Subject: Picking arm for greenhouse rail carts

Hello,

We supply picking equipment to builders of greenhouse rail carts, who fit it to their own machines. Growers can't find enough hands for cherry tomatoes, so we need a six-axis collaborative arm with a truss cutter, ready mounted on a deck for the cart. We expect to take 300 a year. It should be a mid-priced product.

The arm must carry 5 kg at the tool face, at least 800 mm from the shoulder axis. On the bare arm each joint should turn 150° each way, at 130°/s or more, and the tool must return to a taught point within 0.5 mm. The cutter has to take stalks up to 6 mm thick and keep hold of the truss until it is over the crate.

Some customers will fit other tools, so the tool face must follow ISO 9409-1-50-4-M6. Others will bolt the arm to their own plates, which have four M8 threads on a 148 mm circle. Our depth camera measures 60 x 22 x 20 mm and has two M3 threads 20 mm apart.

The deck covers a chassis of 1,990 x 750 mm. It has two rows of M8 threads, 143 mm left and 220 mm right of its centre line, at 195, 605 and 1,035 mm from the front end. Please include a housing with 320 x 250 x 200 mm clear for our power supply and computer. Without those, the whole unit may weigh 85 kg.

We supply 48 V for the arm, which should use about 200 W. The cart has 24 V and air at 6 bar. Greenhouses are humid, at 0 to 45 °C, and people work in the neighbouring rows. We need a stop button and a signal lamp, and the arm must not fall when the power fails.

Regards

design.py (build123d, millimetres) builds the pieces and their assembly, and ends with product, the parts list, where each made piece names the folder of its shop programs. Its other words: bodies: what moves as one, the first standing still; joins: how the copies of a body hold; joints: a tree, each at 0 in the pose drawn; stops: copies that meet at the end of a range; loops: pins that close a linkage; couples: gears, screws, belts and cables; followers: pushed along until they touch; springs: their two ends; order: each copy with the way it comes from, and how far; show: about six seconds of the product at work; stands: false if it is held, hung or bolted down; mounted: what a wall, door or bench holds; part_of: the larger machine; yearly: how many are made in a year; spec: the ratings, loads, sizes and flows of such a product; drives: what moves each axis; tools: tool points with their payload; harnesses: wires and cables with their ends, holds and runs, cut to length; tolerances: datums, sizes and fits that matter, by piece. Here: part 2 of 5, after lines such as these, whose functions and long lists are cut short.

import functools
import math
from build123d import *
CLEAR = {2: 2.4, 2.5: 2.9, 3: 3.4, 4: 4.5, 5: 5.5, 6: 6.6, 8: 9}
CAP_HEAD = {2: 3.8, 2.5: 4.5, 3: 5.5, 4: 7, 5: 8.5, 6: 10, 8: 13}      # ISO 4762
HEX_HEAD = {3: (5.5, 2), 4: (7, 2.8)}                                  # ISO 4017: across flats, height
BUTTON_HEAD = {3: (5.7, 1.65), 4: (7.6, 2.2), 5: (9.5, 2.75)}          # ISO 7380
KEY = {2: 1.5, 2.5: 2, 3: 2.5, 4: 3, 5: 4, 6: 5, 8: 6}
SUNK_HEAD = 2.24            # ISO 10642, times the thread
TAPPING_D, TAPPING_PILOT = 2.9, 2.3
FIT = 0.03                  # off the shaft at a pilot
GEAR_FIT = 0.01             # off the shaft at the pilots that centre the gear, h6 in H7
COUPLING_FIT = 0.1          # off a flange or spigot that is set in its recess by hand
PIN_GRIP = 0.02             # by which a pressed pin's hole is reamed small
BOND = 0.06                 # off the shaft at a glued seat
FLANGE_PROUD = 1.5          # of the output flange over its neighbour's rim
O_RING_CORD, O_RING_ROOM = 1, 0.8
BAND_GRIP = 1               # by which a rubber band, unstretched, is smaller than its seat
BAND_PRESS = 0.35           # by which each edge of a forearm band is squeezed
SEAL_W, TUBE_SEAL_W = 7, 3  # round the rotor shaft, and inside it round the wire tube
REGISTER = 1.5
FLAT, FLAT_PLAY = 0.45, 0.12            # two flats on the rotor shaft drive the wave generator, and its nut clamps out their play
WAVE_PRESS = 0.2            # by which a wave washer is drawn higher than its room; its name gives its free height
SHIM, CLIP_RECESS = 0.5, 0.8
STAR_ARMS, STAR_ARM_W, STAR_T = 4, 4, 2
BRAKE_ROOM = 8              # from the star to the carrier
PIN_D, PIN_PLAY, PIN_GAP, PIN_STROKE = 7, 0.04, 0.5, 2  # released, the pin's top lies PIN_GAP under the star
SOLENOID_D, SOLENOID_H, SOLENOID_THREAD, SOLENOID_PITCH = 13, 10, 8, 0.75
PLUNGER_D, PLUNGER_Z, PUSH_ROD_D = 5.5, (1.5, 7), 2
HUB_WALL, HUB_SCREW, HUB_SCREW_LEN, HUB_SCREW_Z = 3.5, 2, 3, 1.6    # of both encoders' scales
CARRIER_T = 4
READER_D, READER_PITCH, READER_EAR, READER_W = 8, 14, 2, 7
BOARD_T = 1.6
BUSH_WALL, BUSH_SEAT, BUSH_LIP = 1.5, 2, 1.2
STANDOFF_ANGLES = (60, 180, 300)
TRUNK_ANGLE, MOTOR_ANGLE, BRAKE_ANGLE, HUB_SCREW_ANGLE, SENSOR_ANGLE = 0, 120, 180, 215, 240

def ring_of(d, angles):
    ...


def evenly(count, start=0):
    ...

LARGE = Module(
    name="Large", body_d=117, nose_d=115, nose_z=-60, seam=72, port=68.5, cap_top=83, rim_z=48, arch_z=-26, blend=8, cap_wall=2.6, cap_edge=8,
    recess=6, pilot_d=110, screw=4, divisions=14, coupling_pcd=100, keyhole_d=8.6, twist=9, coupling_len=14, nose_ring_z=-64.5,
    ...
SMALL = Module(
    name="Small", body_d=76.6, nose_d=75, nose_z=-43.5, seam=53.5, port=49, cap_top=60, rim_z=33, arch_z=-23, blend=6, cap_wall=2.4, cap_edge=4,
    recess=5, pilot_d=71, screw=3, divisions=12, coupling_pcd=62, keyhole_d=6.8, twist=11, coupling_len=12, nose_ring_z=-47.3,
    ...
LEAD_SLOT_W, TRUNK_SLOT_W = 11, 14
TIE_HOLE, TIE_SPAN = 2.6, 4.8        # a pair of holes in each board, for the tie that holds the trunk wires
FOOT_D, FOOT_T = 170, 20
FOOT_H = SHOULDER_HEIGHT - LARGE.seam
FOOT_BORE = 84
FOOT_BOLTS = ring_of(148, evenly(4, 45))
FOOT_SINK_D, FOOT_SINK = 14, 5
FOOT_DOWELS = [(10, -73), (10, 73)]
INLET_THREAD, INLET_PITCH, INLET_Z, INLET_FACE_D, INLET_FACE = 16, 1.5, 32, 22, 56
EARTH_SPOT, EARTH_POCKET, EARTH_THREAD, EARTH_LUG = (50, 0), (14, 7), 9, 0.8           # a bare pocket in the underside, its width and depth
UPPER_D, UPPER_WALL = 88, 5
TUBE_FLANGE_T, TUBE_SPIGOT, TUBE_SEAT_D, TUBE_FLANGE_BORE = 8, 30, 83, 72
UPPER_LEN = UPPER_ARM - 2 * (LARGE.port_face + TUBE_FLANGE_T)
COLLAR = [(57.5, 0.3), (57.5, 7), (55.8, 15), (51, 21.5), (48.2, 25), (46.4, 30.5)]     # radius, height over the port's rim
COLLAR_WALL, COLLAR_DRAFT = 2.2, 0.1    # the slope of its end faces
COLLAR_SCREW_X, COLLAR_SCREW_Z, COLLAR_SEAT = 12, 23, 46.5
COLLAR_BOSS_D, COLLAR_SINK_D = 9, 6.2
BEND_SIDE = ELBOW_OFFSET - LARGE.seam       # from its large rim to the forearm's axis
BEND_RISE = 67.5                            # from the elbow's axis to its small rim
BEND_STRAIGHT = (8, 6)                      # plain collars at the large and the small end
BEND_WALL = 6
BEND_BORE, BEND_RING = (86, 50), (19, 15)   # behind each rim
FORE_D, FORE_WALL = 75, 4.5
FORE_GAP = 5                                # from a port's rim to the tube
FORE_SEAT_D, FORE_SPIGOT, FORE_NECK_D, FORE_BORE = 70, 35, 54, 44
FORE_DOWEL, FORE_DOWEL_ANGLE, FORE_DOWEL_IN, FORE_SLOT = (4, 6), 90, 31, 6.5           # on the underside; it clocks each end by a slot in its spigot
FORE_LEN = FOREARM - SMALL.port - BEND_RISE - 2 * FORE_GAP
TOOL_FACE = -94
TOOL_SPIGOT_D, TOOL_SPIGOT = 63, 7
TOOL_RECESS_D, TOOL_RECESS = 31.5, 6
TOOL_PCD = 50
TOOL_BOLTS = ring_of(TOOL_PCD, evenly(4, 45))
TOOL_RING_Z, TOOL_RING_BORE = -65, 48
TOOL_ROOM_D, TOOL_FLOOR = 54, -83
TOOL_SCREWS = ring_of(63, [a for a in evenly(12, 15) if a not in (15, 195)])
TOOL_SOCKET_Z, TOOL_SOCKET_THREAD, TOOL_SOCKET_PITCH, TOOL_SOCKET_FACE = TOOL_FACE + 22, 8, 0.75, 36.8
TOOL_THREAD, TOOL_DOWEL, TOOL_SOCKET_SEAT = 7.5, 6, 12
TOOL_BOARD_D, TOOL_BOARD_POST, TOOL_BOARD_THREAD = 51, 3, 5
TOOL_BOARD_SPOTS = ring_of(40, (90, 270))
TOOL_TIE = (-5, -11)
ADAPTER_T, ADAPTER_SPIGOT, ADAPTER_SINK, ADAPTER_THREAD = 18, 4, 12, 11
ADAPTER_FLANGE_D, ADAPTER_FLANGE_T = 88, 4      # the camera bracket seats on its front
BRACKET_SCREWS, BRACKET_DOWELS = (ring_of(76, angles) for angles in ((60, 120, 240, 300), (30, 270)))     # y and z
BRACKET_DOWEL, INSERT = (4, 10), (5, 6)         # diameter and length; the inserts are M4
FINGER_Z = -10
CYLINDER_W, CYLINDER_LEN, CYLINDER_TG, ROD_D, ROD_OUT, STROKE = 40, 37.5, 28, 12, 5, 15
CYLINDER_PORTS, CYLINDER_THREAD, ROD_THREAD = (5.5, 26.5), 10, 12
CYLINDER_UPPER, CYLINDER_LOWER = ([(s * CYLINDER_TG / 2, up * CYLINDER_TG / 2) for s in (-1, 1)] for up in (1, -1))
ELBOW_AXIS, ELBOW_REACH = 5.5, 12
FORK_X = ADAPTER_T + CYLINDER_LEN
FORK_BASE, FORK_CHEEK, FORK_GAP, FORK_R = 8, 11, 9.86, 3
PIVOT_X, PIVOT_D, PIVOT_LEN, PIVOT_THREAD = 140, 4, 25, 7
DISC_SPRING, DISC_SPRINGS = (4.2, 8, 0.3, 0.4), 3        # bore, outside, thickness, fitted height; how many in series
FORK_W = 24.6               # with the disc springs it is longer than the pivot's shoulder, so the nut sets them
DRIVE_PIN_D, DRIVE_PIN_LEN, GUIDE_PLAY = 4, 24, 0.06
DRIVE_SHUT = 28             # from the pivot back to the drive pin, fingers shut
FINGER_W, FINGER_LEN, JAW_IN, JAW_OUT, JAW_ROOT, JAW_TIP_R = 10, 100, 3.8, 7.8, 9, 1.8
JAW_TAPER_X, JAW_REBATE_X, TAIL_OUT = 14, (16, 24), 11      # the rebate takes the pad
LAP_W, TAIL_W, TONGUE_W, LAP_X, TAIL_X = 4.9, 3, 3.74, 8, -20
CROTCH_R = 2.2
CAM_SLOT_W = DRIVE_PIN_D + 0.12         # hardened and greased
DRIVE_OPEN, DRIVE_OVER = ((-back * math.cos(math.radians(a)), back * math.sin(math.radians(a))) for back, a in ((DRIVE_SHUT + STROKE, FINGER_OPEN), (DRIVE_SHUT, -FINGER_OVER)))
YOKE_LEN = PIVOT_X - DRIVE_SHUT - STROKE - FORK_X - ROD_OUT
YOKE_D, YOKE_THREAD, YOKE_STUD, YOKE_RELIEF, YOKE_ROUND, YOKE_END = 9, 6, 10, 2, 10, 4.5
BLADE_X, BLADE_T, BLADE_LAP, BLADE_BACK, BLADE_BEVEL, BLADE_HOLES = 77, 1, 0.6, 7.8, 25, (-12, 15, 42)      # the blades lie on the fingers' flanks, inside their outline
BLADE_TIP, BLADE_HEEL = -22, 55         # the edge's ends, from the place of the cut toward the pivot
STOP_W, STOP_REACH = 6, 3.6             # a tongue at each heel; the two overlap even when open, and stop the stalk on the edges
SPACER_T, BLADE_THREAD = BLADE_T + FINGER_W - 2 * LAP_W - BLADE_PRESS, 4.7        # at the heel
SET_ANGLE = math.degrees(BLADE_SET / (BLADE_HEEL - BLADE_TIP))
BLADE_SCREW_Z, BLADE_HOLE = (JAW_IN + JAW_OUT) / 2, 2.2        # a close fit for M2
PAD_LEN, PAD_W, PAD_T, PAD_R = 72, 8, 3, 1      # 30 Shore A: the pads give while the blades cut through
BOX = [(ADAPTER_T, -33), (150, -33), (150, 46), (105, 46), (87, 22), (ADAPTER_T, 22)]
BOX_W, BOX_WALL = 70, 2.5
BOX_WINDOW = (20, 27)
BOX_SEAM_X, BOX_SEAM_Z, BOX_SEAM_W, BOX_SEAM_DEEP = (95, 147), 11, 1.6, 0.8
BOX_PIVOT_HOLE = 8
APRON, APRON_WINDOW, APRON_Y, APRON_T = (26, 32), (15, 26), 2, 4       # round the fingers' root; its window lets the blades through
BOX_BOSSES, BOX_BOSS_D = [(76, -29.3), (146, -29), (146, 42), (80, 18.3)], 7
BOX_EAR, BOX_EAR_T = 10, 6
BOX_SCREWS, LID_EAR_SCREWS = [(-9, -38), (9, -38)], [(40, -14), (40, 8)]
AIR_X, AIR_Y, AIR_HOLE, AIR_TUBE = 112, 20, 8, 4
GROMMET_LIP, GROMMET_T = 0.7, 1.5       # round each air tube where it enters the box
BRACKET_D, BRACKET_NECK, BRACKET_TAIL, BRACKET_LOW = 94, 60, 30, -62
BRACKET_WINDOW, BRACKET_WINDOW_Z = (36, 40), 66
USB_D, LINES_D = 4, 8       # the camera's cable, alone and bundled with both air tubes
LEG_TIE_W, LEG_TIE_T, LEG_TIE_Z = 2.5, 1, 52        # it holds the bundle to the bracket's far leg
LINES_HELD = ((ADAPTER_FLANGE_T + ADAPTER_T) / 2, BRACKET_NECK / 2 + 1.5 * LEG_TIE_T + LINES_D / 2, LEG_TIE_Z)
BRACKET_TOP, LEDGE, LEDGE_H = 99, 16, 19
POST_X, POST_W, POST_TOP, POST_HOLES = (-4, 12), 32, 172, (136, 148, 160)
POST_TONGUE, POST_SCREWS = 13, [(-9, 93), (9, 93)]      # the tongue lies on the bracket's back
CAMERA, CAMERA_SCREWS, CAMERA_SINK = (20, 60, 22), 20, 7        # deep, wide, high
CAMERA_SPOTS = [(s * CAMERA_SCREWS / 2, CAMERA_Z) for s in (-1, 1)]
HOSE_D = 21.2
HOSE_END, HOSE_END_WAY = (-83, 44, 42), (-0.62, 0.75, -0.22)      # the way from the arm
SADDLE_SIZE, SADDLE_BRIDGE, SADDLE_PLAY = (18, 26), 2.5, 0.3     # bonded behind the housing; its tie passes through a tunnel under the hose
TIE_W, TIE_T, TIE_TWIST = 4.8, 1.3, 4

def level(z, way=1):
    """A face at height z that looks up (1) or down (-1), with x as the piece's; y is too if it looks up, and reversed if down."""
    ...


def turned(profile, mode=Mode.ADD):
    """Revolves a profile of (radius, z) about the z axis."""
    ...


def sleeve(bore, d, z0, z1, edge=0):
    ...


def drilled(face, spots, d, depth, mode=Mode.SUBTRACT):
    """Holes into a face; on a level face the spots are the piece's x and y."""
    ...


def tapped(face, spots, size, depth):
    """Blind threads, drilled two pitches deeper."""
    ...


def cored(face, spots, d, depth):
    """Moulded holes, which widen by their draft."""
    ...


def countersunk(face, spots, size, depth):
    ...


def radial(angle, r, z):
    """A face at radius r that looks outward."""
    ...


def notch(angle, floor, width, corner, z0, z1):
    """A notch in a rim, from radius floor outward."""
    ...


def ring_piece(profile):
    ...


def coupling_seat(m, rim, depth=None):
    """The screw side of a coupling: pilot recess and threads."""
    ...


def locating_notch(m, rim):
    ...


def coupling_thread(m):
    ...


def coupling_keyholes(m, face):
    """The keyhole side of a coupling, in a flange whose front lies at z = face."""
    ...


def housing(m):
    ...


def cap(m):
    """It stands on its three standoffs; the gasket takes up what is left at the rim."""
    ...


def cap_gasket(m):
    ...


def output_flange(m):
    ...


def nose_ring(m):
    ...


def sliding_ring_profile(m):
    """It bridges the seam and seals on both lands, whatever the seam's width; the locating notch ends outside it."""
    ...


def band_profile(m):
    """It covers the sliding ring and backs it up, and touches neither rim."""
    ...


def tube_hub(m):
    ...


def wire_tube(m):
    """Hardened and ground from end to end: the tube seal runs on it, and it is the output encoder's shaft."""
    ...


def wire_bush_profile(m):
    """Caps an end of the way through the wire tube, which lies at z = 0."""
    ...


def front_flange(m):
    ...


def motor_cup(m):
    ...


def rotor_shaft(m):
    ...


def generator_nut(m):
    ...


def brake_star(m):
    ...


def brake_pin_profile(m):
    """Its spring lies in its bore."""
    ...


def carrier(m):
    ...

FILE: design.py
def drive_board_outline(m):
    with BuildSketch() as board:
        Circle(m.board_d / 2)
        Circle(m.tube_d / 2 + BUSH_WALL + 0.8, mode=Mode.SUBTRACT)
        ways = [(TRUNK_ANGLE, m.way_r + 1.5, TRUNK_SLOT_W), (MOTOR_ANGLE, m.skirt_id / 2 + 2, LEAD_SLOT_W), (SENSOR_ANGLE, m.skirt_id / 2 + 3, 8)]
        for angle, floor, width in ways + [(a, m.standoff_pcd / 2 - 3.8, 7.6) for a in STANDOFF_ANGLES]:
            with Locations(Rot(0, 0, angle) * Pos(floor + 15, 0)):
                RectangleRounded(30, width, 2, mode=Mode.SUBTRACT)
        with Locations(*m.post_spots):
            Circle(1.6, mode=Mode.SUBTRACT)
        with Locations((m.way_r - 1, 0)), GridLocations(0, TIE_SPAN, 1, 2):
            Circle(TIE_HOLE / 2, mode=Mode.SUBTRACT)
    return board.sketch


def drive_board(m):
    with BuildPart() as part:
        extrude(drive_board_outline(m), BOARD_T)
    return part.part


def make_large_housing():
    return housing(LARGE)


def make_small_housing():
    return housing(SMALL)


def make_large_cap():
    return cap(LARGE)


def make_small_cap():
    return cap(SMALL)


def make_large_cap_gasket():
    return cap_gasket(LARGE)


def make_small_cap_gasket():
    return cap_gasket(SMALL)


def make_large_output_flange():
    return output_flange(LARGE)


def make_small_output_flange():
    return output_flange(SMALL)


def make_large_nose_ring():
    return nose_ring(LARGE)


def make_small_nose_ring():
    return nose_ring(SMALL)


def make_large_sliding_ring():
    return ring_piece(sliding_ring_profile(LARGE))


def make_small_sliding_ring():
    return ring_piece(sliding_ring_profile(SMALL))


def make_large_band():
    return ring_piece(band_profile(LARGE))


def make_small_band():
    return ring_piece(band_profile(SMALL))


def make_large_tube_hub():
    return tube_hub(LARGE)


def make_small_tube_hub():
    return tube_hub(SMALL)


def make_large_wire_tube():
    return wire_tube(LARGE)


def make_small_wire_tube():
    return wire_tube(SMALL)


def make_large_wire_bush():
    return ring_piece(wire_bush_profile(LARGE))


def make_small_wire_bush():
    return ring_piece(wire_bush_profile(SMALL))


def make_large_front_flange():
    return front_flange(LARGE)


def make_small_front_flange():
    return front_flange(SMALL)


def make_large_motor_cup():
    return motor_cup(LARGE)


def make_small_motor_cup():
    return motor_cup(SMALL)


def make_large_rotor_shaft():
    return rotor_shaft(LARGE)


def make_small_rotor_shaft():
    return rotor_shaft(SMALL)


def make_large_generator_nut():
    return generator_nut(LARGE)


def make_small_generator_nut():
    return generator_nut(SMALL)


def make_large_brake_star():
    return brake_star(LARGE)


def make_small_brake_star():
    return brake_star(SMALL)


def make_large_brake_pin():
    return ring_piece(brake_pin_profile(LARGE))


def make_small_brake_pin():
    return ring_piece(brake_pin_profile(SMALL))


def make_large_carrier():
    return carrier(LARGE)


def make_small_carrier():
    return carrier(SMALL)


def make_large_drive_board():
    return drive_board(LARGE)


def make_small_drive_board():
    return drive_board(SMALL)


# ================================================================ joint modules: bought units, inside
def circular_spline(m):
    with BuildPart() as part:
        turned(sleeve(m.pitch_d + 0.7, m.spline_d, m.spline_z, m.inner_z, 0.2))
        drilled(level(m.inner_z), m.output_spots, CLEAR[m.screw], m.spline_w)
    return part.part


def flexspline(m):
    r, rim, brim = m.pitch_d / 2 + 0.25, m.race_d / 2 - 1, (m.roller_d - GEAR_FIT) / 2
    with BuildPart() as part:
        turned([(r - 0.5, m.spline_z + 0.5), (r, m.spline_z + 0.5), (r, m.hat_z + 1), (rim, m.hat_z + 1), (rim, m.hat_z), (brim, m.hat_z),
                (brim, m.front_z), (rim, m.front_z), (rim, m.hat_z + 1.5), (r - 0.5, m.hat_z + 1.5)])
        drilled(level(m.front_z), m.gear_spots, CLEAR[m.screw], m.brim)
    return part.part


def wave_generator(m):
    """Bored to order, with two flats and a counterbore for the nut."""
    d, cam, step = m.nose_thread[0], m.pitch_d / 2 - 0.35, m.cam_z + m.spline_w - 1
    with BuildPart() as part:
        turned([(m.nut_d / 2, m.cam_z, 0.3), (cam, m.cam_z, 0.4), (cam, step, 0.4), (m.cam_hub_d / 2, step), (m.cam_hub_d / 2, m.hub_end), (0, m.hub_end), (0, m.nut_z), (m.nut_d / 2, m.nut_z)])
        with BuildSketch(level(m.nut_z)):
            Circle(d / 2)
            Rectangle(d - 2 * FLAT + FLAT_PLAY, d + 1, mode=Mode.INTERSECT)
        extrude(amount=m.hub_end - m.nut_z, mode=Mode.SUBTRACT)
    return part.part


def roller_inner(m):
    """Its collar, ground with the raceway, centres the circular spline."""
    bore, seat, r, mouth = m.pitch_d / 2 + 1.2, (m.spline_d + GEAR_FIT) / 2, m.race_d / 2 - 0.05, m.inner_z - m.spline_seat
    with BuildPart() as part:
        turned([(bore, m.inner_z), (seat, m.inner_z), (seat, mouth, 0.3), (r, mouth), (r, m.inner_z + m.roller_w), (bore, m.inner_z + m.roller_w)])
        drilled(level(m.inner_z, -1), m.output_spots, m.screw, m.roller_w - 4)
    return part.part


def roller_outer(m):
    with BuildPart() as part:
        turned(sleeve(m.race_d, m.roller_d - GEAR_FIT, m.outer_z, m.hat_z, 0.3))
        drilled(level(m.hat_z), m.gear_spots, CLEAR[m.screw], m.roller_w)
    return part.part


def stator(m):
    r, coil, bore = (m.stator_d - BOND) / 2, m.stator_d / 2 - m.stator_rim - 0.5, m.gap_d / 2
    z0, z1 = m.stack_z, m.stack_end
    return ring_piece([(bore, z0), (bore + 0.5, z0), (bore + 0.5, z0 - m.winding, 0.8), (coil, z0 - m.winding, 0.8), (coil, z0), (r, z0),
                       (r, z1), (coil, z1), (coil, z1 + m.winding, 0.8), (bore + 0.5, z1 + m.winding, 0.8), (bore + 0.5, z1), (bore, z1)])


def rotor(m):
    return ring_piece(sleeve(m.rotor_bore, m.gap_d - 1.2, m.stack_z, m.stack_end))


def ball_row(bore, d, w, play=0, mode=Mode.ADD):
    with Locations((0, 0, w / 2)):
        Torus((bore + d) / 4, 0.15 * (d - bore) + play, mode=mode)


def bearing_inner(bore, d, w):
    with BuildPart() as ring:
        turned(sleeve(bore, bore + 0.32 * (d - bore), 0, w))
        ball_row(bore, d, w, 0.05, Mode.SUBTRACT)        # the raceway
    return ring.part


def bearing_outer(bore, d, w):
    """With its shields and the row of balls."""
    lip, land = bore / 2 + 0.16 * (d - bore) + 0.05, d / 2 - 0.16 * (d - bore)
    with BuildPart() as ring:
        turned([(lip, 0.3), (land, 0.3), (land, 0), (d / 2, 0, 0.3), (d / 2, w, 0.3), (land, w), (land, w - 0.3), (lip, w - 0.3)])
        ball_row(bore, d, w)
    return ring.part


def shaft_seal(m):
    r, lip = m.seal_d / 2, m.bearing[0] / 2
    return ring_piece([(r, 0), (r, SEAL_W, 0.5), (lip + 1.2, SEAL_W), (lip + 1.2, 4), (lip, 2.2), (lip, 1.8), (lip + 1, 0.8), (lip + 2.4, 0.8), (lip + 2.4, SEAL_W - 1.4), (r - 1.4, SEAL_W - 1.4), (r - 1.4, 0)])


def tube_seal(m):
    """In the wave generator's nut, its lip toward the grease."""
    r, lip, w = m.tube_seal_d / 2, m.tube_d / 2, TUBE_SEAL_W
    return ring_piece([(r, 0), (r, w, 0.3), (lip + 0.5, w), (lip + 0.5, 1.6), (lip, 0.9), (lip, 0.6), (lip + 0.5, 0.2), (lip + 1, 0.2), (lip + 1, w - 0.8), (r - 0.6, w - 0.8), (r - 0.6, 0)])


def wave_washer(bore, d, thick, high, waves=3):
    wave = (high + WAVE_PRESS - thick) / 2
    edges = [Edge.make_spline([(*ring_of(size, [a])[0], wave + wave * math.cos(math.radians(waves * a))) for a in evenly(12 * waves)], periodic=True) for size in (bore, d)]
    with BuildPart() as washer:
        extrude(Face.make_surface_from_curves(*edges), amount=thick, dir=(0, 0, 1))
    return washer.part


def circlip(m):
    inner, gap = m.groove_d / 2, m.clip_lug
    with BuildPart() as ring:
        with BuildSketch():
            with Locations((0, 0.2 * m.clip_back)):
                Circle(inner + 0.8 * m.clip_back)
            with Locations((0, -0.6 * inner)):
                Rectangle(3 * gap, inner + m.clip_lug, align=(Align.CENTER, Align.MAX))
            Circle(inner + m.clip_lug, mode=Mode.INTERSECT)
            Circle(inner, mode=Mode.SUBTRACT)
            Rectangle(gap, 2 * inner, align=(Align.CENTER, Align.MAX), mode=Mode.SUBTRACT)
            with Locations((-gap, -inner - 0.3 * gap), (gap, -inner - 0.3 * gap)):
                Circle(0.8, mode=Mode.SUBTRACT)
        extrude(amount=m.clip_t)
    return ring.part


def brake_shim(m):
    return ring_piece(sleeve(m.bearing[0] + 0.05, m.shim_d, 0, SHIM))


def o_ring(bore):
    with BuildPart() as ring:
        Torus((bore + O_RING_CORD) / 2, O_RING_CORD / 2)
    return ring.part


def encoder_scale(bore, d, z0, z1, thick):
    """A rim on a hub with a set screw."""
    with BuildPart() as part:
        turned([(bore / 2 + 0.01, z0), (bore / 2 + HUB_WALL, z0), (bore / 2 + HUB_WALL, z1 - thick), (d / 2, z1 - thick), (d / 2, z1), (bore / 2 + 0.01, z1)])
        drilled(radial(0, bore / 2 + HUB_WALL, z0 + HUB_SCREW_Z), [(0, 0)], HUB_SCREW, HUB_WALL + 0.5)
    return part.part


def encoder_disc(m):
    return encoder_scale(m.shaft_end_d, m.disc_d, m.disc_z, m.tail_end, 0.8)


def encoder_ring(m):
    """Its nose stands on the tail bearing's inner ring."""
    with BuildPart() as part:
        add(encoder_scale(m.tube_d, m.ring_d, m.ring_z, m.ring_z + 6, 2.8))
        turned(sleeve(m.tube_d + 0.02, m.tube_d + 1.4, m.tail_bearing_z + m.tail_bearing[2], m.ring_z))
    return part.part


def reader(high, nose):
    with BuildPart() as part:
        with BuildSketch():
            SlotCenterToCenter(READER_PITCH, 4.6, rotation=90)
        extrude(amount=READER_EAR)
        Box(READER_W, READER_D + 1, high, align=(Align.CENTER, Align.CENTER, Align.MIN))
        if nose:
            Cylinder(READER_D / 2, nose, align=(Align.CENTER, Align.CENTER, Align.MAX))
        drilled(level(READER_EAR), [(0, -READER_PITCH / 2), (0, READER_PITCH / 2)], CLEAR[2], READER_EAR)
    return part.part


def make_rotor_encoder_reader():
    return reader(4.2, CARRIER_T + 0.5)


def make_output_encoder_reader():
    return reader(8, 0)


def make_solenoid_body():
    (pole, top), rod, bore = PLUNGER_Z, PUSH_ROD_D / 2 + 0.03, PLUNGER_D / 2 + 0.05
    return ring_piece([(rod, -CARRIER_T), (SOLENOID_THREAD / 2, -CARRIER_T), (SOLENOID_THREAD / 2, 0), (SOLENOID_D / 2, 0), (SOLENOID_D / 2, SOLENOID_H, 0.5), (0, SOLENOID_H),
                       (0, top + PIN_STROKE), (bore, top + PIN_STROKE), (bore, pole), (rod, pole)])


def make_solenoid_plunger():
    (pole, top), tip = PLUNGER_Z, -CARRIER_T - BRAKE_ROOM - STAR_T - PIN_GAP
    return ring_piece([(0, tip), (PUSH_ROD_D / 2, tip, 0.2), (PUSH_ROD_D / 2, pole), (PLUNGER_D / 2, pole), (PLUNGER_D / 2, top), (0, top)])


# ================================================================ standard parts
def shank(d, length, top=0):
    return [(0, -length), (d / 2, -length, 0.12 * d), (d / 2, top)]


def socket(across, top, depth):
    with BuildSketch(level(top)) as hexagon:
        RegularPolygon(across / 2, 6, major_radius=False)
    extrude(hexagon.sketch, -depth, mode=Mode.SUBTRACT)


@functools.cache
def cap_screw(d, length):
    with BuildPart() as screw:
        turned(shank(d, length) + [(CAP_HEAD[d] / 2, 0), (CAP_HEAD[d] / 2, d, 0.08 * d), (0, d)])
        socket(KEY[d], d, 0.55 * d)
    return screw.part


@functools.cache
def button_screw(d, length):
    head, high = BUTTON_HEAD[d]
    with BuildPart() as screw:
        turned(shank(d, length) + [(head / 2, 0), (head / 2, 0.25), (0.42 * head, 0.6 * high), (0.24 * head, high), (0, high)])
        socket(KEY[d] - 0.5, high, 0.6 * high)
    return screw.part


@functools.cache
def sunk_screw(d, length):
    head = SUNK_HEAD * d / 2
    with BuildPart() as screw:
        turned(shank(d, length, d / 2 - head) + [(head, 0), (0, 0)])
        socket(KEY[d] - 0.4, 0, 0.4 * d)
    return screw.part


@functools.cache
def hex_screw(d, length):
    across, high = HEX_HEAD[d]
    with BuildPart() as screw:
        turned(shank(d, length) + [(0, 0)])
        with BuildSketch():
            RegularPolygon(across / 2, 6, major_radius=False)
        extrude(amount=high)
    return screw.part


@functools.cache
def set_screw(d, length):
    with BuildPart() as screw:
        turned(shank(d, length) + [(0, 0)])
        socket(d / 2, 0, 0.5 * d)
    return screw.part


@functools.cache
def tapping_screw(length):
    with BuildPart() as screw:
        turned([(0, -length), (TAPPING_D / 2, -length + 2), (TAPPING_D / 2, 0), (2.8, 0), (2.8, 2.4, 0.9), (0, 2.4)])
        with Locations((0, 0, 2.4)):
            Box(2.8, 0.6, 2.4, mode=Mode.SUBTRACT)
            Box(0.6, 2.8, 2.4, mode=Mode.SUBTRACT)
    return screw.part


@functools.cache
def standoff(length, d=3, across=5.5, stud=6):
    with BuildPart() as part:
        with BuildSketch():
            RegularPolygon(across / 2, 6, major_radius=False, rotation=30)
        extrude(amount=length)
        turned(shank(d, stud) + [(0, 0)])
        drilled(level(length), [(0, 0)], d, stud)
    return part.part


def lock_nut(d, across, high, top):
    with BuildPart() as part:
        with BuildSketch():
            RegularPolygon(across / 2, 6, major_radius=False)
            Circle(d / 2, mode=Mode.SUBTRACT)
        extrude(amount=high)
        turned([(d / 2, high), (across / 2 - 0.4, high), (across / 2 - 0.4, top, 0.1 * d), (d / 2, top)])
    return part.part


def dowel(d, length):
    return ring_piece(sleeve(0, d, 0, length, 0.08 * d))


def make_insert():
    return ring_piece(sleeve(4, INSERT[0], -INSERT[1], 0))


# ================================================================ foot, upper arm, bend and forearm
FOOT_RIM = level(FOOT_H)
INLET = radial(0, INLET_FACE, INLET_Z)


def foot_profile():
    m = LARGE
    return [(FOOT_BORE / 2, 0, 0.5), (FOOT_D / 2, 0, 0.5), (FOOT_D / 2, FOOT_T, 2), (m.nose_r, FOOT_T, 1), (m.nose_r, FOOT_H), (m.pilot_d / 2, FOOT_H, 0.4),
            (m.pilot_d / 2, FOOT_H - m.recess), (FOOT_BORE / 2, FOOT_H - m.recess, 0.5)]


def make_foot():
    with BuildPart() as foot:
        turned(foot_profile())
        tapped(FOOT_RIM.offset(-LARGE.recess), LARGE.coupling, LARGE.screw, coupling_thread(LARGE))
        locating_notch(LARGE, FOOT_RIM)
        drilled(level(FOOT_T), FOOT_BOLTS, CLEAR[8], FOOT_T)
        drilled(level(FOOT_T), FOOT_BOLTS, FOOT_SINK_D, FOOT_SINK)
        drilled(level(FOOT_T), FOOT_DOWELS, 6, FOOT_T)
        drilled(INLET.offset(5), [(0, 0)], INLET_FACE_D, 5)
        drilled(INLET, [(0, 0)], INLET_THREAD, INLET_FACE - FOOT_BORE / 2 + 2)
        with BuildSketch():
            with Locations(EARTH_SPOT):
                SlotCenterPoint((-EARTH_POCKET[0] / 2, 0), (0, 0), EARTH_POCKET[0])
        extrude(amount=EARTH_POCKET[1], mode=Mode.SUBTRACT)
        tapped(level(EARTH_POCKET[1], -1), [EARTH_SPOT], 4, EARTH_THREAD)
    return foot.part


def make_base_connector():
    """M17 x 1 hybrid receptacle: three power pins (1 to 3) and earth (4), and three signal pins (5 to 7) in a screen of their own."""
    with BuildPart() as part:
        turned([(0, -12), (INLET_THREAD / 2, -12), (INLET_THREAD / 2, 0), (10.5, 0), (10.5, 5), (8.5, 5), (8.5, 22, 0.5), (7, 22), (7, 11), (0, 11)])
        drilled(level(19), ring_of(8.4, (90, 150, 210, 270)), 1.5, 8, Mode.ADD)
        drilled(level(18), [(x + 3, y) for x, y in ring_of(2.8, evenly(3))], 0.6, 7, Mode.ADD)
    return part.part


def collar_holes(rim=0):
    """Faces of the four collar screws, whose port's rim lies at z = rim."""
    return [Plane((x, side * COLLAR_SEAT, rim + COLLAR_SCREW_Z), x_dir=(1, 0, 0), z_dir=(0, side, 0)) for side in (1, -1) for x in (-COLLAR_SCREW_X, COLLAR_SCREW_X)]


def tube_flange_profile():
    m, seat = LARGE, (TUBE_SEAT_D - BOND) / 2
    face, back = -m.recess, TUBE_FLANGE_T - m.recess
    return [(TUBE_FLANGE_BORE / 2, face, 0.5), (m.flange_d / 2, face, 0.5), (m.flange_d / 2, back, 0.3), (seat, back), (seat, back + TUBE_SPIGOT, 0.8), (TUBE_FLANGE_BORE / 2, back + TUBE_SPIGOT, 0.5)]


def make_upper_tube_flange():
    with BuildPart() as flange:
        turned(tube_flange_profile())
        drilled(level(TUBE_FLANGE_T - LARGE.recess), LARGE.coupling, CLEAR[LARGE.screw], TUBE_FLANGE_T)
        for face in collar_holes():
            drilled(face, [(0, 0)], 3, 16)
    return flange.part


def tube_profile(d, wall, seat_d, seat, length):
    return [(seat_d / 2, 0, 0.4), (d / 2, 0), (d / 2, length), (seat_d / 2, length, 0.4), (seat_d / 2, length - seat), (d / 2 - wall, length - seat), (d / 2 - wall, seat), (seat_d / 2, seat)]


def upper_tube_profile():
    return tube_profile(UPPER_D, UPPER_WALL, TUBE_SEAT_D, TUBE_SPIGOT + 1, UPPER_LEN)


def upper_tube_holes():
    near = LARGE.recess - TUBE_FLANGE_T
    return collar_holes(near) + collar_holes(UPPER_LEN - near - 2 * COLLAR_SCREW_Z)


def make_upper_tube():
    with BuildPart() as tube:
        turned(upper_tube_profile())
        for face in upper_tube_holes():
            drilled(face, [(0, 0)], CLEAR[3], 10)
    return tube.part


def collar_bell(inset, over=0):
    (r0, z0), (r1, z1) = COLLAR[0], COLLAR[-1]
    with BuildPart() as bell:
        with BuildSketch(Plane.XZ):
            with BuildLine():
                Spline(*[(r - inset * (1.3 if 0 < k - 1 < 3 else 1), z) for k, (r, z) in enumerate(COLLAR[1:])], tangents=((0, 1), (-0.15, 1)))
                Polyline((r1 - inset, z1), *[(r1 - inset, z1 + over)] * bool(over), (0, z1 + COLLAR_DRAFT * r1 + over), (0, z0 - COLLAR_DRAFT * r0 - over), *[(r0 - inset, z0 - over)] * bool(over), (r0 - inset, z0), (COLLAR[1][0] - inset, COLLAR[1][1]))
            make_face()
        revolve(axis=Axis.Z)
    return bell.part


def collar_outside():
    with BuildPart() as half:
        add(collar_bell(0))
        split(bisect_by=Plane.XZ.offset(-0.1), keep=Keep.BOTTOM)
        for face in collar_holes()[:2]:
            with Locations(face):
                Cone(COLLAR_SINK_D / 2, COLLAR_SINK_D / 2 + 0.2, 10, align=(Align.CENTER, Align.CENTER, Align.MIN), mode=Mode.SUBTRACT)
    return half.part


def collar_room():
    with BuildPart() as room:
        add(collar_bell(COLLAR_WALL, 2))
        for face in collar_holes()[:2]:
            with Locations(face.offset(-10)):
                Cone(COLLAR_BOSS_D / 2 - 0.3, COLLAR_BOSS_D / 2 + 0.3, 20, align=(Align.CENTER, Align.CENTER, Align.MIN), mode=Mode.SUBTRACT)
        turned(sleeve(0, UPPER_D + 0.1, 5, COLLAR[-1][1] - 2))
    return room.part


def make_collar_half():
    with BuildPart() as half:
        add(collar_outside())
        add(collar_room(), mode=Mode.SUBTRACT)
        for face in collar_holes()[:2]:
            cored(face, [(0, 0)], CLEAR[3], 8)
    return half.part


BEND_SMALL_RIM = Plane((0, BEND_RISE, BEND_SIDE), x_dir=(0, 0, 1), z_dir=(0, 1, 0))


def bend_body(wall=0):
    """The bend's sweep, from its large end (along z) to its small end (along y); inset by a wall it is the room inside."""
    big, small, start, end = LARGE.nose_r, SMALL.nose_r, BEND_STRAIGHT[0], BEND_RISE - BEND_STRAIGHT[1]
    sections, count = [], 8
    for k in range(count + 1):
        t = math.pi / 2 * k / count
        inner = Vector(0, big + (end - big) * (1 - math.cos(t)), start + (BEND_SIDE - small - start) * math.sin(t))
        outer = Vector(0, end - (end + big) * math.cos(t) ** 0.9 if k < count else end, start + (BEND_SIDE + small - start) * math.sin(t) ** 0.9)
        across = (inner - outer).normalized()
        half = small + (big - small) * math.cos(t) ** 1.4 if k < count else small
        plane = Plane((inner + outer) / 2, x_dir=across, z_dir=Vector(1, 0, 0).cross(across))
        circle = Edge.make_circle(1).transform_geometry(Matrix([[(inner - outer).length / 2 - wall, 0, 0, 0], [0, half - wall, 0, 0], [0, 0, 1, 0], [0, 0, 0, 1]]))
        sections.append(Wire([circle.moved(plane.location)]))
    return Solid.make_loft(sections)


def bend_outside(stock=0):
    with BuildPart() as skin:
        add(bend_body())
        drilled(level(-stock, -1), [(0, 0)], LARGE.nose_d + 0.6, BEND_STRAIGHT[0] + stock + 0.5, Mode.ADD)
        drilled(BEND_SMALL_RIM.offset(stock), [(0, 0)], SMALL.nose_d + 0.6, BEND_STRAIGHT[1] + stock + 0.5, Mode.ADD)
    return skin.part


def bend_room(prints=1):
    with BuildPart() as room:
        add(bend_body(BEND_WALL))
        split(bisect_by=level(BEND_RING[0]), keep=Keep.TOP)
        split(bisect_by=BEND_SMALL_RIM.offset(-BEND_RING[1]), keep=Keep.BOTTOM)
        drilled(level(-prints, -1), [(0, 0)], BEND_BORE[0], BEND_RING[0] + prints + 1, Mode.ADD)
        drilled(BEND_SMALL_RIM.offset(prints), [(0, 0)], BEND_BORE[1], BEND_RING[1] + prints + 1, Mode.ADD)
    return room.part


BEND_LARGE_RIM = Plane((0, 0, 0), x_dir=(0, -1, 0), z_dir=(0, 0, -1))


def make_elbow_bend():
    with BuildPart() as bend:
        add(bend_outside())
        add(bend_room(), mode=Mode.SUBTRACT)
        for m, rim in ((LARGE, BEND_LARGE_RIM), (SMALL, BEND_SMALL_RIM)):
            coupling_seat(m, rim)
            locating_notch(m, rim)
    return bend.part


def forearm_tube_profile():
    return tube_profile(FORE_D, FORE_WALL, FORE_SEAT_D, FORE_SPIGOT, FORE_LEN)


FORE_DOWELS = [radial(FORE_DOWEL_ANGLE, FORE_D / 2, z) for z in (FORE_DOWEL_IN, FORE_LEN - FORE_DOWEL_IN)]


def make_forearm_tube():
    with BuildPart() as tube:
        turned(forearm_tube_profile())
        for face in FORE_DOWELS:
            drilled(face, [(0, 0)], FORE_DOWEL[0] - PIN_GRIP, FORE_WALL)
    return tube.part


def forearm_end_profile():
    m, seat, top = SMALL, (FORE_SEAT_D - BOND) / 2, FORE_GAP + FORE_SPIGOT
    return [(FORE_BORE / 2, -m.recess, 0.5), (m.flange_d / 2, -m.recess, 0.5), (m.flange_d / 2, FLANGE_PROUD), (seat, FLANGE_PROUD), (seat, top, 0.4),
            (seat - 3, top), (seat - 3, FORE_GAP + 4), (FORE_BORE / 2, FORE_GAP + 4)]


def make_forearm_end():
    with BuildPart() as end:
        turned(forearm_end_profile())
        turned(sleeve(FORE_NECK_D, FORE_D, FLANGE_PROUD, FORE_GAP + 0.5), Mode.SUBTRACT)     # room for the screws' heads and the spanner
        coupling_keyholes(SMALL, -SMALL.recess)
        notch(FORE_DOWEL_ANGLE, FORE_NECK_D / 2, FORE_DOWEL[0] + FIT, 1.5, FORE_GAP + FORE_SPIGOT - FORE_SLOT, FORE_GAP + FORE_SPIGOT)
    return end.part


def forearm_band_profile():
    return sleeve(SMALL.flange_d - BAND_GRIP, FORE_D + 0.2, -BAND_PRESS, FORE_GAP + BAND_PRESS)


def make_forearm_band():
    return ring_piece(forearm_band_profile())


# ================================================================ tool end, in the last joint's coordinates
TOOL_RIM = level(-SMALL.seam)
TOOL_SOCKET = radial(0, TOOL_SOCKET_FACE, TOOL_SOCKET_Z)


def tool_ring_profile():
    m, register = SMALL, (TOOL_ROOM_D - FIT) / 2
    return [(TOOL_RING_BORE / 2, TOOL_RING_Z - REGISTER), (register, TOOL_RING_Z - REGISTER, 0.3), (register, TOOL_RING_Z), (m.nose_r, TOOL_RING_Z, 0.3), (m.nose_r, -m.seam), (m.pilot_d / 2, -m.seam, 0.4),
            (m.pilot_d / 2, m.flange_face), (TOOL_RING_BORE / 2, m.flange_face, 0.5)]


def make_tool_ring():
    m = SMALL
    with BuildPart() as ring:
        turned(tool_ring_profile())
        drilled(level(m.flange_face), m.coupling, m.screw, m.flange_face - TOOL_RING_Z)
        countersunk(level(m.flange_face), TOOL_SCREWS, 2.5, m.flange_face - TOOL_RING_Z)
        locating_notch(m, TOOL_RIM)
    return ring.part


def tool_flange_profile():
    shoulder, spigot = TOOL_FACE + TOOL_SPIGOT, TOOL_SPIGOT_D / 2 - 0.01
    return [(0, TOOL_FACE + TOOL_RECESS), (TOOL_RECESS_D / 2, TOOL_FACE + TOOL_RECESS), (TOOL_RECESS_D / 2, TOOL_FACE, 0.4), (spigot, TOOL_FACE, 0.5), (spigot, shoulder), (SMALL.nose_r, shoulder, 0.8),
            (SMALL.nose_r, TOOL_RING_Z, 0.3), (TOOL_ROOM_D / 2, TOOL_RING_Z, 0.4), (TOOL_ROOM_D / 2, TOOL_FLOOR), (0, TOOL_FLOOR)]

def make_tool_flange():
    with BuildPart() as flange:
        turned(tool_flange_profile())
        tapped(level(TOOL_FACE, -1), TOOL_BOLTS, 6, TOOL_THREAD)
        drilled(level(TOOL_FACE, -1), [(TOOL_PCD / 2, 0)], 6, TOOL_DOWEL)
        drilled(level(TOOL_FACE, -1), [(TOOL_PCD / 2, 0)], 5.8, TOOL_DOWEL + 0.5)
        tapped(level(TOOL_RING_Z), TOOL_SCREWS, 2.5, TOOL_THREAD)
        tapped(level(TOOL_FLOOR), TOOL_BOARD_SPOTS, 2.5, TOOL_BOARD_THREAD)
        drilled(TOOL_SOCKET.offset(2), [(0, 0)], TOOL_SOCKET_SEAT, 2)
        drilled(TOOL_SOCKET, [(0, 0)], TOOL_SOCKET_THREAD, TOOL_SOCKET_FACE - TOOL_ROOM_D / 2 + 1)
    return flange.part


def tool_board_outline():
    with BuildSketch() as board:
        Circle(TOOL_BOARD_D / 2)
        with Locations(*TOOL_BOARD_SPOTS):
            Circle(1.35, mode=Mode.SUBTRACT)
        with Locations(TOOL_TIE), GridLocations(TIE_SPAN, 0, 2, 1):
            Circle(TIE_HOLE / 2, mode=Mode.SUBTRACT)
    return board.sketch


def make_tool_board():
    with BuildPart() as board:
        extrude(tool_board_outline(), BOARD_T)
    return board.part


def make_tool_socket():
    return ring_piece([(0, -7), (TOOL_SOCKET_THREAD / 2, -7), (TOOL_SOCKET_THREAD / 2, 0), (5, 0), (5, 2), (4, 2), (4, 9), (0, 9)])


def make_socket_cap():
    with BuildPart() as cap_:
        turned([(4, 2), (5.5, 2), (5.5, 13.2, 1), (0, 13.2), (0, 9.5), (4, 9.5)])
        drilled(level(13.2), ring_of(11.4, evenly(18)), 1, 9.5)
    return cap_.part


# ================================================================ gripper and camera
def along(x):
    """A face square to the tool's axis that looks forward; its x and y are the gripper's y and z."""
    return Plane((x, 0, 0), x_dir=(0, 1, 0), z_dir=(1, 0, 0))


def side(y, way=1):
    """A side face of the gripper; its x is the gripper's, its y the gripper's z if it looks to -y."""
    return Plane((0, y, 0), x_dir=(1, 0, 0), z_dir=(0, way, 0))


def on_adapter(spots):
    """The gripper's y and z as the adapter's x and y."""
    return [(z, -y) for y, z in spots]


ADAPTER_CYLINDER = on_adapter([(y, FINGER_Z + z) for y, z in CYLINDER_UPPER])


def adapter_profile():
    spigot, flange, boss = (TOOL_RECESS_D - COUPLING_FIT) / 2, ADAPTER_FLANGE_D / 2, TOOL_SPIGOT_D / 2
    return [(0, -ADAPTER_SPIGOT), (spigot, -ADAPTER_SPIGOT, 0.5), (spigot, 0), (flange, 0, 0.3), (flange, ADAPTER_FLANGE_T, 0.3), (boss, ADAPTER_FLANGE_T), (boss, ADAPTER_T, 0.5), (0, ADAPTER_T)]


def make_tool_adapter():
    seat = level(ADAPTER_FLANGE_T)
    with BuildPart() as adapter:
        turned(adapter_profile())
        drilled(level(ADAPTER_T), TOOL_BOLTS, CLEAR[6], ADAPTER_T)
        drilled(level(ADAPTER_T), TOOL_BOLTS, CAP_HEAD[6] + 0.5, ADAPTER_SINK)
        drilled(level(ADAPTER_T), [(TOOL_PCD / 2, 0)], 6 - PIN_GRIP, ADAPTER_T)
        tapped(level(ADAPTER_T), ADAPTER_CYLINDER, 5, ADAPTER_THREAD)
        drilled(seat, on_adapter(BRACKET_SCREWS), CLEAR[4], ADAPTER_FLANGE_T)
        drilled(seat, on_adapter(BRACKET_DOWELS), BRACKET_DOWEL[0] - PIN_GRIP, ADAPTER_FLANGE_T)
    return adapter.part


def make_cylinder_body():
    with BuildPart() as body:
        with BuildSketch():
            RectangleRounded(CYLINDER_W, CYLINDER_W, 2.5)
        extrude(amount=CYLINDER_LEN)
        drilled(level(CYLINDER_LEN), CYLINDER_UPPER + CYLINDER_LOWER, 5.4, CYLINDER_LEN)
        drilled(level(CYLINDER_LEN), CYLINDER_LOWER, 6, CYLINDER_THREAD)
        drilled(level(CYLINDER_LEN), [(0, 0)], ROD_D + 0.06, 28)
        for z in CYLINDER_PORTS:
            drilled(radial(0, CYLINDER_W / 2, z), [(0, 0)], 5, 5)
    return body.part


def make_cylinder_rod():
    with BuildPart() as rod:
        turned(sleeve(0, ROD_D, CYLINDER_LEN - 28, CYLINDER_LEN + ROD_OUT))
        drilled(level(CYLINDER_LEN + ROD_OUT), [(0, 0)], YOKE_THREAD, ROD_THREAD)
    return rod.part


def make_air_elbow():
    mouth = radial(0, ELBOW_REACH, ELBOW_AXIS)
    with BuildPart() as elbow:
        turned([(0, -4), (2.5, -4), (2.5, 0), (4, 0), (4, 9.5, 0.8), (0, 9.5)])
        drilled(mouth, [(0, 0)], 7, ELBOW_REACH, Mode.ADD)
        drilled(mouth, [(0, 0)], 4.1, 6)
    return elbow.part


FORK_FOOT = Plane((FORK_X - PIVOT_X, 0, 0), x_dir=(0, 0, 1), z_dir=(-1, 0, 0))
FORK_SPOTS = (CYLINDER_UPPER, CYLINDER_LOWER)


def make_gripper_fork():
    """x from the pivot, z along it."""
    back = FORK_X - PIVOT_X
    with BuildPart() as fork:
        with BuildSketch():         # cheeks
            with Locations((back / 2, 0)):
                Rectangle(-back, FORK_CHEEK)
            Circle(FORK_CHEEK / 2)
        extrude(amount=FORK_W / 2, both=True)
        with Locations((back + FORK_BASE / 2, 0, 0)):
            Box(FORK_BASE, CYLINDER_W, CYLINDER_W)
        with BuildSketch(Plane.XZ):
            with Locations((back + FORK_BASE + 50, 0)):
                RectangleRounded(100, FORK_GAP, FORK_R)
        extrude(amount=FORK_CHEEK, both=True, mode=Mode.SUBTRACT)
        with BuildSketch():
            Circle(PIVOT_D / 2)
            with Locations((-DRIVE_SHUT - STROKE / 2, 0)):
                SlotCenterToCenter(STROKE, DRIVE_PIN_D + GUIDE_PLAY)
        extrude(amount=FORK_W, both=True, mode=Mode.SUBTRACT)
        for spots, size in zip(FORK_SPOTS, (5, 6)):
            drilled(FORK_FOOT, spots, CLEAR[size], FORK_BASE)
        drilled(FORK_FOOT, [(0, 0)], ROD_D + 1, ROD_OUT + STROKE + 1)
    return fork.part


def make_pivot_screw():
    with BuildPart() as screw:
        turned(shank(3, PIVOT_LEN + PIVOT_THREAD, -PIVOT_LEN) + [((PIVOT_D - FIT) / 2, -PIVOT_LEN), ((PIVOT_D - FIT) / 2, 0), (3.5, 0), (3.5, 3, 0.3), (0, 3)])
        socket(2.5, 3, 2)
    return screw.part


def make_disc_spring():
    bore, d, thick, high = DISC_SPRING
    cone = high + WAVE_PRESS / 2 - thick
    return ring_piece([(bore / 2, cone), (d / 2, 0), (d / 2, thick), (bore / 2, cone + thick)])


def yoke_profile():
    return [(0, -YOKE_STUD), (YOKE_THREAD / 2, -YOKE_STUD, 0.7), (YOKE_THREAD / 2, 0), (YOKE_D / 2, 0), (YOKE_D / 2, YOKE_LEN + YOKE_END, 0.5), (0, YOKE_LEN + YOKE_END)]


def make_yoke():
    with BuildPart() as yoke:
        turned(yoke_profile())
        turned(sleeve(YOKE_THREAD - 1.5, YOKE_D, -YOKE_RELIEF, 0), Mode.SUBTRACT)        # thread relief
        for a in (0, 180):
            notch(a, TONGUE_W / 2, 20, 1, YOKE_ROUND, YOKE_LEN + YOKE_END)
        drilled(radial(0, YOKE_D / 2, YOKE_LEN), [(0, 0)], DRIVE_PIN_D - PIN_GRIP, YOKE_D)
    return yoke.part


BLADE_SPOTS = [(x, BLADE_SCREW_Z) for x in BLADE_HOLES]
FINGER_THREADS = [(BLADE_X - x, y) for x, y in BLADE_SPOTS]
SPACER_FACE = Pos(BLADE_HEEL, 0, SPACER_T) * Rot(0, -SET_ANGLE, 0) * Pos(-BLADE_HEEL, 0, 0)
CROTCH = (LAP_X - 1, 0.3)


def finger_slot():
    way = (Vector(DRIVE_OPEN) - Vector(DRIVE_OVER)).normalized() * 0.4
    return tuple(Vector(DRIVE_OVER) - way)[:2], tuple(Vector(DRIVE_OPEN) + way)[:2]


def finger_outline():
    """The upper finger, parallel to the lower; x from the pivot."""
    with BuildSketch() as shape:
        with BuildLine():
            Polyline((-DRIVE_SHUT, -5.5), (-4, -6.5), (5, -6.5), CROTCH, (JAW_REBATE_X[0], CROTCH[1]), (JAW_REBATE_X[1], JAW_IN), (FINGER_LEN, JAW_IN), (FINGER_LEN, JAW_OUT), (JAW_TAPER_X, JAW_ROOT), (0, JAW_ROOT),
                     (-10, 6.5), (-DRIVE_SHUT + 2, 6.5), (DRIVE_OPEN[0] - 1, TAIL_OUT), (DRIVE_OPEN[0] - 6.5, 7), (DRIVE_OPEN[0] - 4.5, 0.5), close=True)
        make_face()
        corners = shape.vertices()
        fillet([v for v in corners if round(v.X) in (JAW_REBATE_X[1], JAW_TAPER_X, -10, -DRIVE_SHUT + 2)], 6)       # the shallow corners
        fillet(shape.vertices().group_by(Axis.X)[-1], JAW_TIP_R)
        fillet([v for v in shape.vertices() if any(v.distance(corner) < 1e-6 for corner in corners)], CROTCH_R)
    return shape.sketch


def make_finger():
    shut, open_ = finger_slot()
    with BuildPart() as finger:
        extrude(finger_outline(), FINGER_W)
        for x, thick in ((LAP_X, LAP_W), (TAIL_X, TAIL_W)):       # half lap at the pivot; the tail makes room for the yoke
            with Locations((x, 0, thick)):
                Box(60, 30, FINGER_W, align=(Align.MAX, Align.CENTER, Align.MIN), mode=Mode.SUBTRACT)
        with BuildSketch():
            Circle(PIVOT_D / 2 + 0.02)
            SlotCenterPoint((Vector(shut) + Vector(open_)) / 2, shut, CAM_SLOT_W)
        extrude(amount=FINGER_W, mode=Mode.SUBTRACT)
        for flank in (level(0, -1), level(FINGER_W)):       # either flank may take the blade
            tapped(flank, FINGER_THREADS, 2, BLADE_THREAD)
    return finger.part


def blade_outline():
    """x runs toward the pivot."""
    end = BLADE_HEEL + STOP_W
    with BuildSketch() as shape:
        Polygon((BLADE_TIP, -BLADE_LAP), (BLADE_HEEL, -BLADE_LAP), (BLADE_HEEL, -STOP_REACH), (end, -STOP_REACH), (end, BLADE_BACK), (BLADE_TIP, BLADE_BACK), align=None)
        fillet(shape.vertices().group_by(Axis.Y)[-1] + shape.vertices().group_by(Axis.Y)[0], 1)
        with Locations(*BLADE_SPOTS):
            Circle(BLADE_HOLE / 2, mode=Mode.SUBTRACT)
    return shape.sketch


def make_blade():
    with BuildPart() as blade:
        extrude(blade_outline(), BLADE_T)
        with BuildSketch(along(BLADE_TIP)):     # bevel
            Polygon((-BLADE_LAP, 0), (BLADE_T / math.tan(math.radians(BLADE_BEVEL)) - BLADE_LAP, BLADE_T), (-BLADE_LAP, BLADE_T), align=None)
        extrude(amount=BLADE_HEEL - BLADE_TIP, mode=Mode.SUBTRACT)
    return blade.part


def spacer_outline():
    """It ends short of the other blade's tongue."""
    with BuildSketch() as shape:
        with Locations((BLADE_TIP, JAW_IN)):
            Rectangle(BLADE_HEEL - 1.5 - BLADE_TIP, BLADE_BACK - JAW_IN, align=Align.MIN)
        fillet(shape.vertices(), 1)
        with Locations(*BLADE_SPOTS):
            Circle(BLADE_HOLE / 2, mode=Mode.SUBTRACT)
    return shape.sketch


def make_blade_spacer():
    with BuildPart() as spacer:
        extrude(spacer_outline(), SPACER_T)
        split(bisect_by=Plane(SPACER_FACE), keep=Keep.BOTTOM)
    return spacer.part


def pad_outline():
    with BuildSketch() as shape:
        RectangleRounded(PAD_LEN, PAD_W, PAD_R)
    return shape.sketch


def make_finger_pad():
    with BuildPart() as pad:
        extrude(pad_outline(), PAD_T)
    return pad.part


def box_outline(inset=0):
    with BuildSketch() as shape:
        Polygon(*BOX, align=None)
        if inset:
            offset(amount=-inset, kind=Kind.INTERSECTION)
        else:
            fillet([v for v in shape.vertices() if v.X > ADAPTER_T + 1], 2.5)
    return shape.sketch


def make_gripper_box():
    half = BOX_W / 2
    with BuildPart() as box:
        extrude(side(half - BOX_WALL, -1) * box_outline(), BOX_W - BOX_WALL)
        extrude(side(half - BOX_WALL, -1) * box_outline(BOX_WALL), BOX_W - 2 * BOX_WALL, mode=Mode.SUBTRACT)
        with Locations((ADAPTER_T, half, (BOX[0][1] + BOX[-1][1]) / 2)):       # open toward the bracket
            Box(BOX_WALL + 1, BOX_W - BOX_WALL, BOX[-1][1] - BOX[0][1] - 2 * BOX_WALL, align=(Align.MIN, Align.MAX, Align.CENTER), mode=Mode.SUBTRACT)
        drilled(side(-half, -1), BOX_BOSSES, BOX_BOSS_D, BOX_W - BOX_WALL, Mode.ADD)
        drilled(side(half - BOX_WALL - 12, -1), BOX_BOSSES, TAPPING_PILOT, 12)
        with BuildSketch(along(BOX[1][0])):
            with Locations((0, FINGER_Z)):
                RectangleRounded(*BOX_WINDOW, 2)
        extrude(amount=-BOX_WALL, mode=Mode.SUBTRACT)
        drilled(side(-half, -1), [(PIVOT_X, FINGER_Z)], BOX_PIVOT_HOLE, BOX_WALL)
        with Locations((BOX_SEAM_X[0], -half, BOX_SEAM_Z)):
            Box(BOX_SEAM_X[1] - BOX_SEAM_X[0], BOX_SEAM_DEEP, BOX_SEAM_W, align=(Align.MIN, Align.MIN, Align.CENTER), mode=Mode.SUBTRACT)
        drilled(level(BOX[2][1]), [(AIR_X, AIR_Y)], AIR_HOLE, BOX_WALL)
        drilled(level(BOX[0][1], -1), [(AIR_X, AIR_Y)], AIR_HOLE, BOX_WALL)
        with Locations((ADAPTER_T, -half, BOX[0][1])):
            Box(BOX_EAR_T, half + BRACKET_TAIL / 2, BOX_EAR, align=(Align.MIN, Align.MIN, Align.MAX))
        drilled(along(ADAPTER_T + BOX_EAR_T), BOX_SCREWS, CLEAR[3], BOX_EAR_T)
    return box.part


def apron_outline():
    with BuildSketch() as shape:
        RectangleRounded(*APRON, 3)
        with Locations((APRON_Y, 0)):
            RectangleRounded(*APRON_WINDOW, 1.5, mode=Mode.SUBTRACT)
    return shape.sketch


def make_finger_apron():
    with BuildPart() as apron:
        extrude(apron_outline(), APRON_T)
    return apron.part


def make_gripper_lid():
    half = BOX_W / 2
    with BuildPart() as lid:
        extrude(side(half, -1) * box_outline(), BOX_WALL)
        drilled(side(half - BOX_WALL, -1), BOX_BOSSES, CLEAR[3], BOX_WALL)
        with Locations((ADAPTER_T, half, (LID_EAR_SCREWS[0][1] + LID_EAR_SCREWS[1][1]) / 2)):
            Box(BOX_EAR_T, BOX_EAR, LID_EAR_SCREWS[1][1] - LID_EAR_SCREWS[0][1] + BOX_EAR, align=(Align.MIN, Align.MIN, Align.CENTER))
        drilled(along(ADAPTER_T + BOX_EAR_T), LID_EAR_SCREWS, CLEAR[3], BOX_EAR_T)
    return lid.part


SADDLE = Plane(HOSE_END, x_dir=Vector(HOSE_END_WAY).cross(Vector(0, *HOSE_END[1:]).cross(Vector(HOSE_END_WAY))), z_dir=HOSE_END_WAY)       # x away from the tool's axis
BRACKET_SEAT = along(ADAPTER_FLANGE_T)


def saddle_loop(near, far):
    """A band round the hose's end and the bridge under it, from near to far off the two."""
    with BuildSketch(SADDLE) as band:
        with Locations((-SADDLE_BRIDGE / 2, 0)):
            SlotCenterToCenter(SADDLE_BRIDGE, HOSE_D + 2 * far)
            SlotCenterToCenter(SADDLE_BRIDGE, HOSE_D + 2 * near, mode=Mode.SUBTRACT)
    return band.sketch


def make_camera_bracket():
    with BuildPart() as bracket:
        with BuildSketch(BRACKET_SEAT) as plate:
            Circle(BRACKET_D / 2)
            Rectangle(BRACKET_NECK, BRACKET_TOP, align=(Align.CENTER, Align.MIN))
            Rectangle(BRACKET_TAIL, -BRACKET_LOW, align=(Align.CENTER, Align.MAX))
            fillet(plate.vertices().group_by(Axis.Y)[0] + plate.vertices().group_by(Axis.Y)[-1], 3)
            Circle(TOOL_SPIGOT_D / 2 + 0.5, mode=Mode.SUBTRACT)
            with Locations((0, BRACKET_WINDOW_Z)):
                RectangleRounded(*BRACKET_WINDOW, 6, mode=Mode.SUBTRACT)
        extrude(amount=ADAPTER_T - ADAPTER_FLANGE_T)
        for spots, d in ((BRACKET_SCREWS, INSERT[0]), (BRACKET_DOWELS, BRACKET_DOWEL[0] + PIN_GRIP)):
            drilled(BRACKET_SEAT.offset(INSERT[1] + 2), spots, d, INSERT[1] + 2)
        with BuildSketch(side(BRACKET_NECK / 2 - 4, -1)):
            Polygon((ADAPTER_T, BRACKET_TOP - LEDGE_H + 7), (ADAPTER_T + LEDGE, BRACKET_TOP - LEDGE_H / 2), (ADAPTER_T + LEDGE, BRACKET_TOP), (ADAPTER_T, BRACKET_TOP), align=None)
        extrude(amount=BRACKET_NECK - 8)
        drilled(BRACKET_SEAT.offset(11), POST_SCREWS, TAPPING_PILOT, 11)
        drilled(along(ADAPTER_T), BOX_SCREWS + LID_EAR_SCREWS, TAPPING_PILOT, 11)
    return bracket.part


def make_hose_saddle():
    """Its foot has the curve of the last joint's housing."""
    with BuildPart() as saddle:
        with BuildSketch(Plane(SADDLE.from_local_coords((-HOSE_D / 3, 0, 0)), x_dir=SADDLE.y_dir, z_dir=SADDLE.x_dir)):
            RectangleRounded(*SADDLE_SIZE, 2)
        extrude(amount=SMALL.body_r, dir=-Vector(0, *HOSE_END[1:]).normalized())
        drilled(along(0), [(0, 0)], SMALL.body_d, -2 * TOOL_FACE)
        drilled(SADDLE.offset(HOSE_D), [(0, 0)], HOSE_D, 2 * HOSE_D)
        extrude(saddle_loop(0, TIE_T + SADDLE_PLAY), TIE_W / 2 + SADDLE_PLAY, both=True, mode=Mode.SUBTRACT)
    return saddle.part


def make_saddle_tie():
    with BuildPart() as tie:
        extrude(saddle_loop(0, TIE_T), TIE_W / 2, both=True)
        with Locations(SADDLE.location * Rot(0, 0, 40) * Pos(HOSE_D / 2 + 0.5, 0)):
            Box(5, 7, 7.5, align=(Align.MIN, Align.CENTER, Align.CENTER))
    return tie.part


def make_bracket_tie():
    """Round the bracket's leg and, crossed over, round the lines."""
    leg = (ADAPTER_T - ADAPTER_FLANGE_T, (BRACKET_NECK - BRACKET_WINDOW[0]) / 2)
    with BuildPart() as tie:
        with BuildSketch(level(LEG_TIE_Z)):
            with Locations((LINES_HELD[0], (BRACKET_NECK - leg[1]) / 2)):
                RectangleRounded(leg[0] + 2 * LEG_TIE_T, leg[1] + 2 * LEG_TIE_T, LEG_TIE_T)
                Rectangle(*leg, mode=Mode.SUBTRACT)
        extrude(amount=LEG_TIE_W / 2, both=True)
        with BuildSketch(along(LINES_HELD[0])):
            with Locations(LINES_HELD[1:]):
                Circle(LINES_D / 2 + LEG_TIE_T)
                Circle(LINES_D / 2, mode=Mode.SUBTRACT)
        extrude(amount=LEG_TIE_W / 2, both=True)
        with Locations((LINES_HELD[0], BRACKET_WINDOW[0] / 2, LEG_TIE_Z)):
            Box(4, 4, 4.5, align=(Align.CENTER, Align.MAX, Align.CENTER))
    return tie.part


def make_air_grommet():
    bore, groove, r = AIR_TUBE / 2, AIR_HOLE / 2, AIR_HOLE / 2 + GROMMET_LIP
    return ring_piece([(bore, -BOX_WALL - GROMMET_T), (r, -BOX_WALL - GROMMET_T, 0.6), (r, -BOX_WALL), (groove, -BOX_WALL), (groove, 0), (r + 1, 0), (r + 1, GROMMET_T, 0.6), (bore, GROMMET_T)])


def make_camera_post():
    """It stands on the bracket and carries the camera."""
    (back, front), low = POST_X, BRACKET_TOP - POST_TONGUE
    with BuildPart() as post:
        with BuildSketch(side(POST_W / 2, -1)) as section:
            Polygon((back, low), (ADAPTER_FLANGE_T, low), (ADAPTER_FLANGE_T, BRACKET_TOP), (front, BRACKET_TOP), (front, POST_TOP), (back, POST_TOP), align=None)
            fillet(section.vertices().group_by(Axis.Y)[-1] + [section.vertices().group_by(Axis.Y)[0].sort_by(Axis.X)[0]], 3)
        extrude(amount=POST_W)
        drilled(side(-POST_W / 2, -1), [((back + front) / 2, z) for z in POST_HOLES], 5, POST_W)
        drilled(along(front), POST_SCREWS + CAMERA_SPOTS, CLEAR[3], front - back)
        drilled(along(back + CAMERA_SINK), CAMERA_SPOTS, 6.5, CAMERA_SINK)
    return post.part
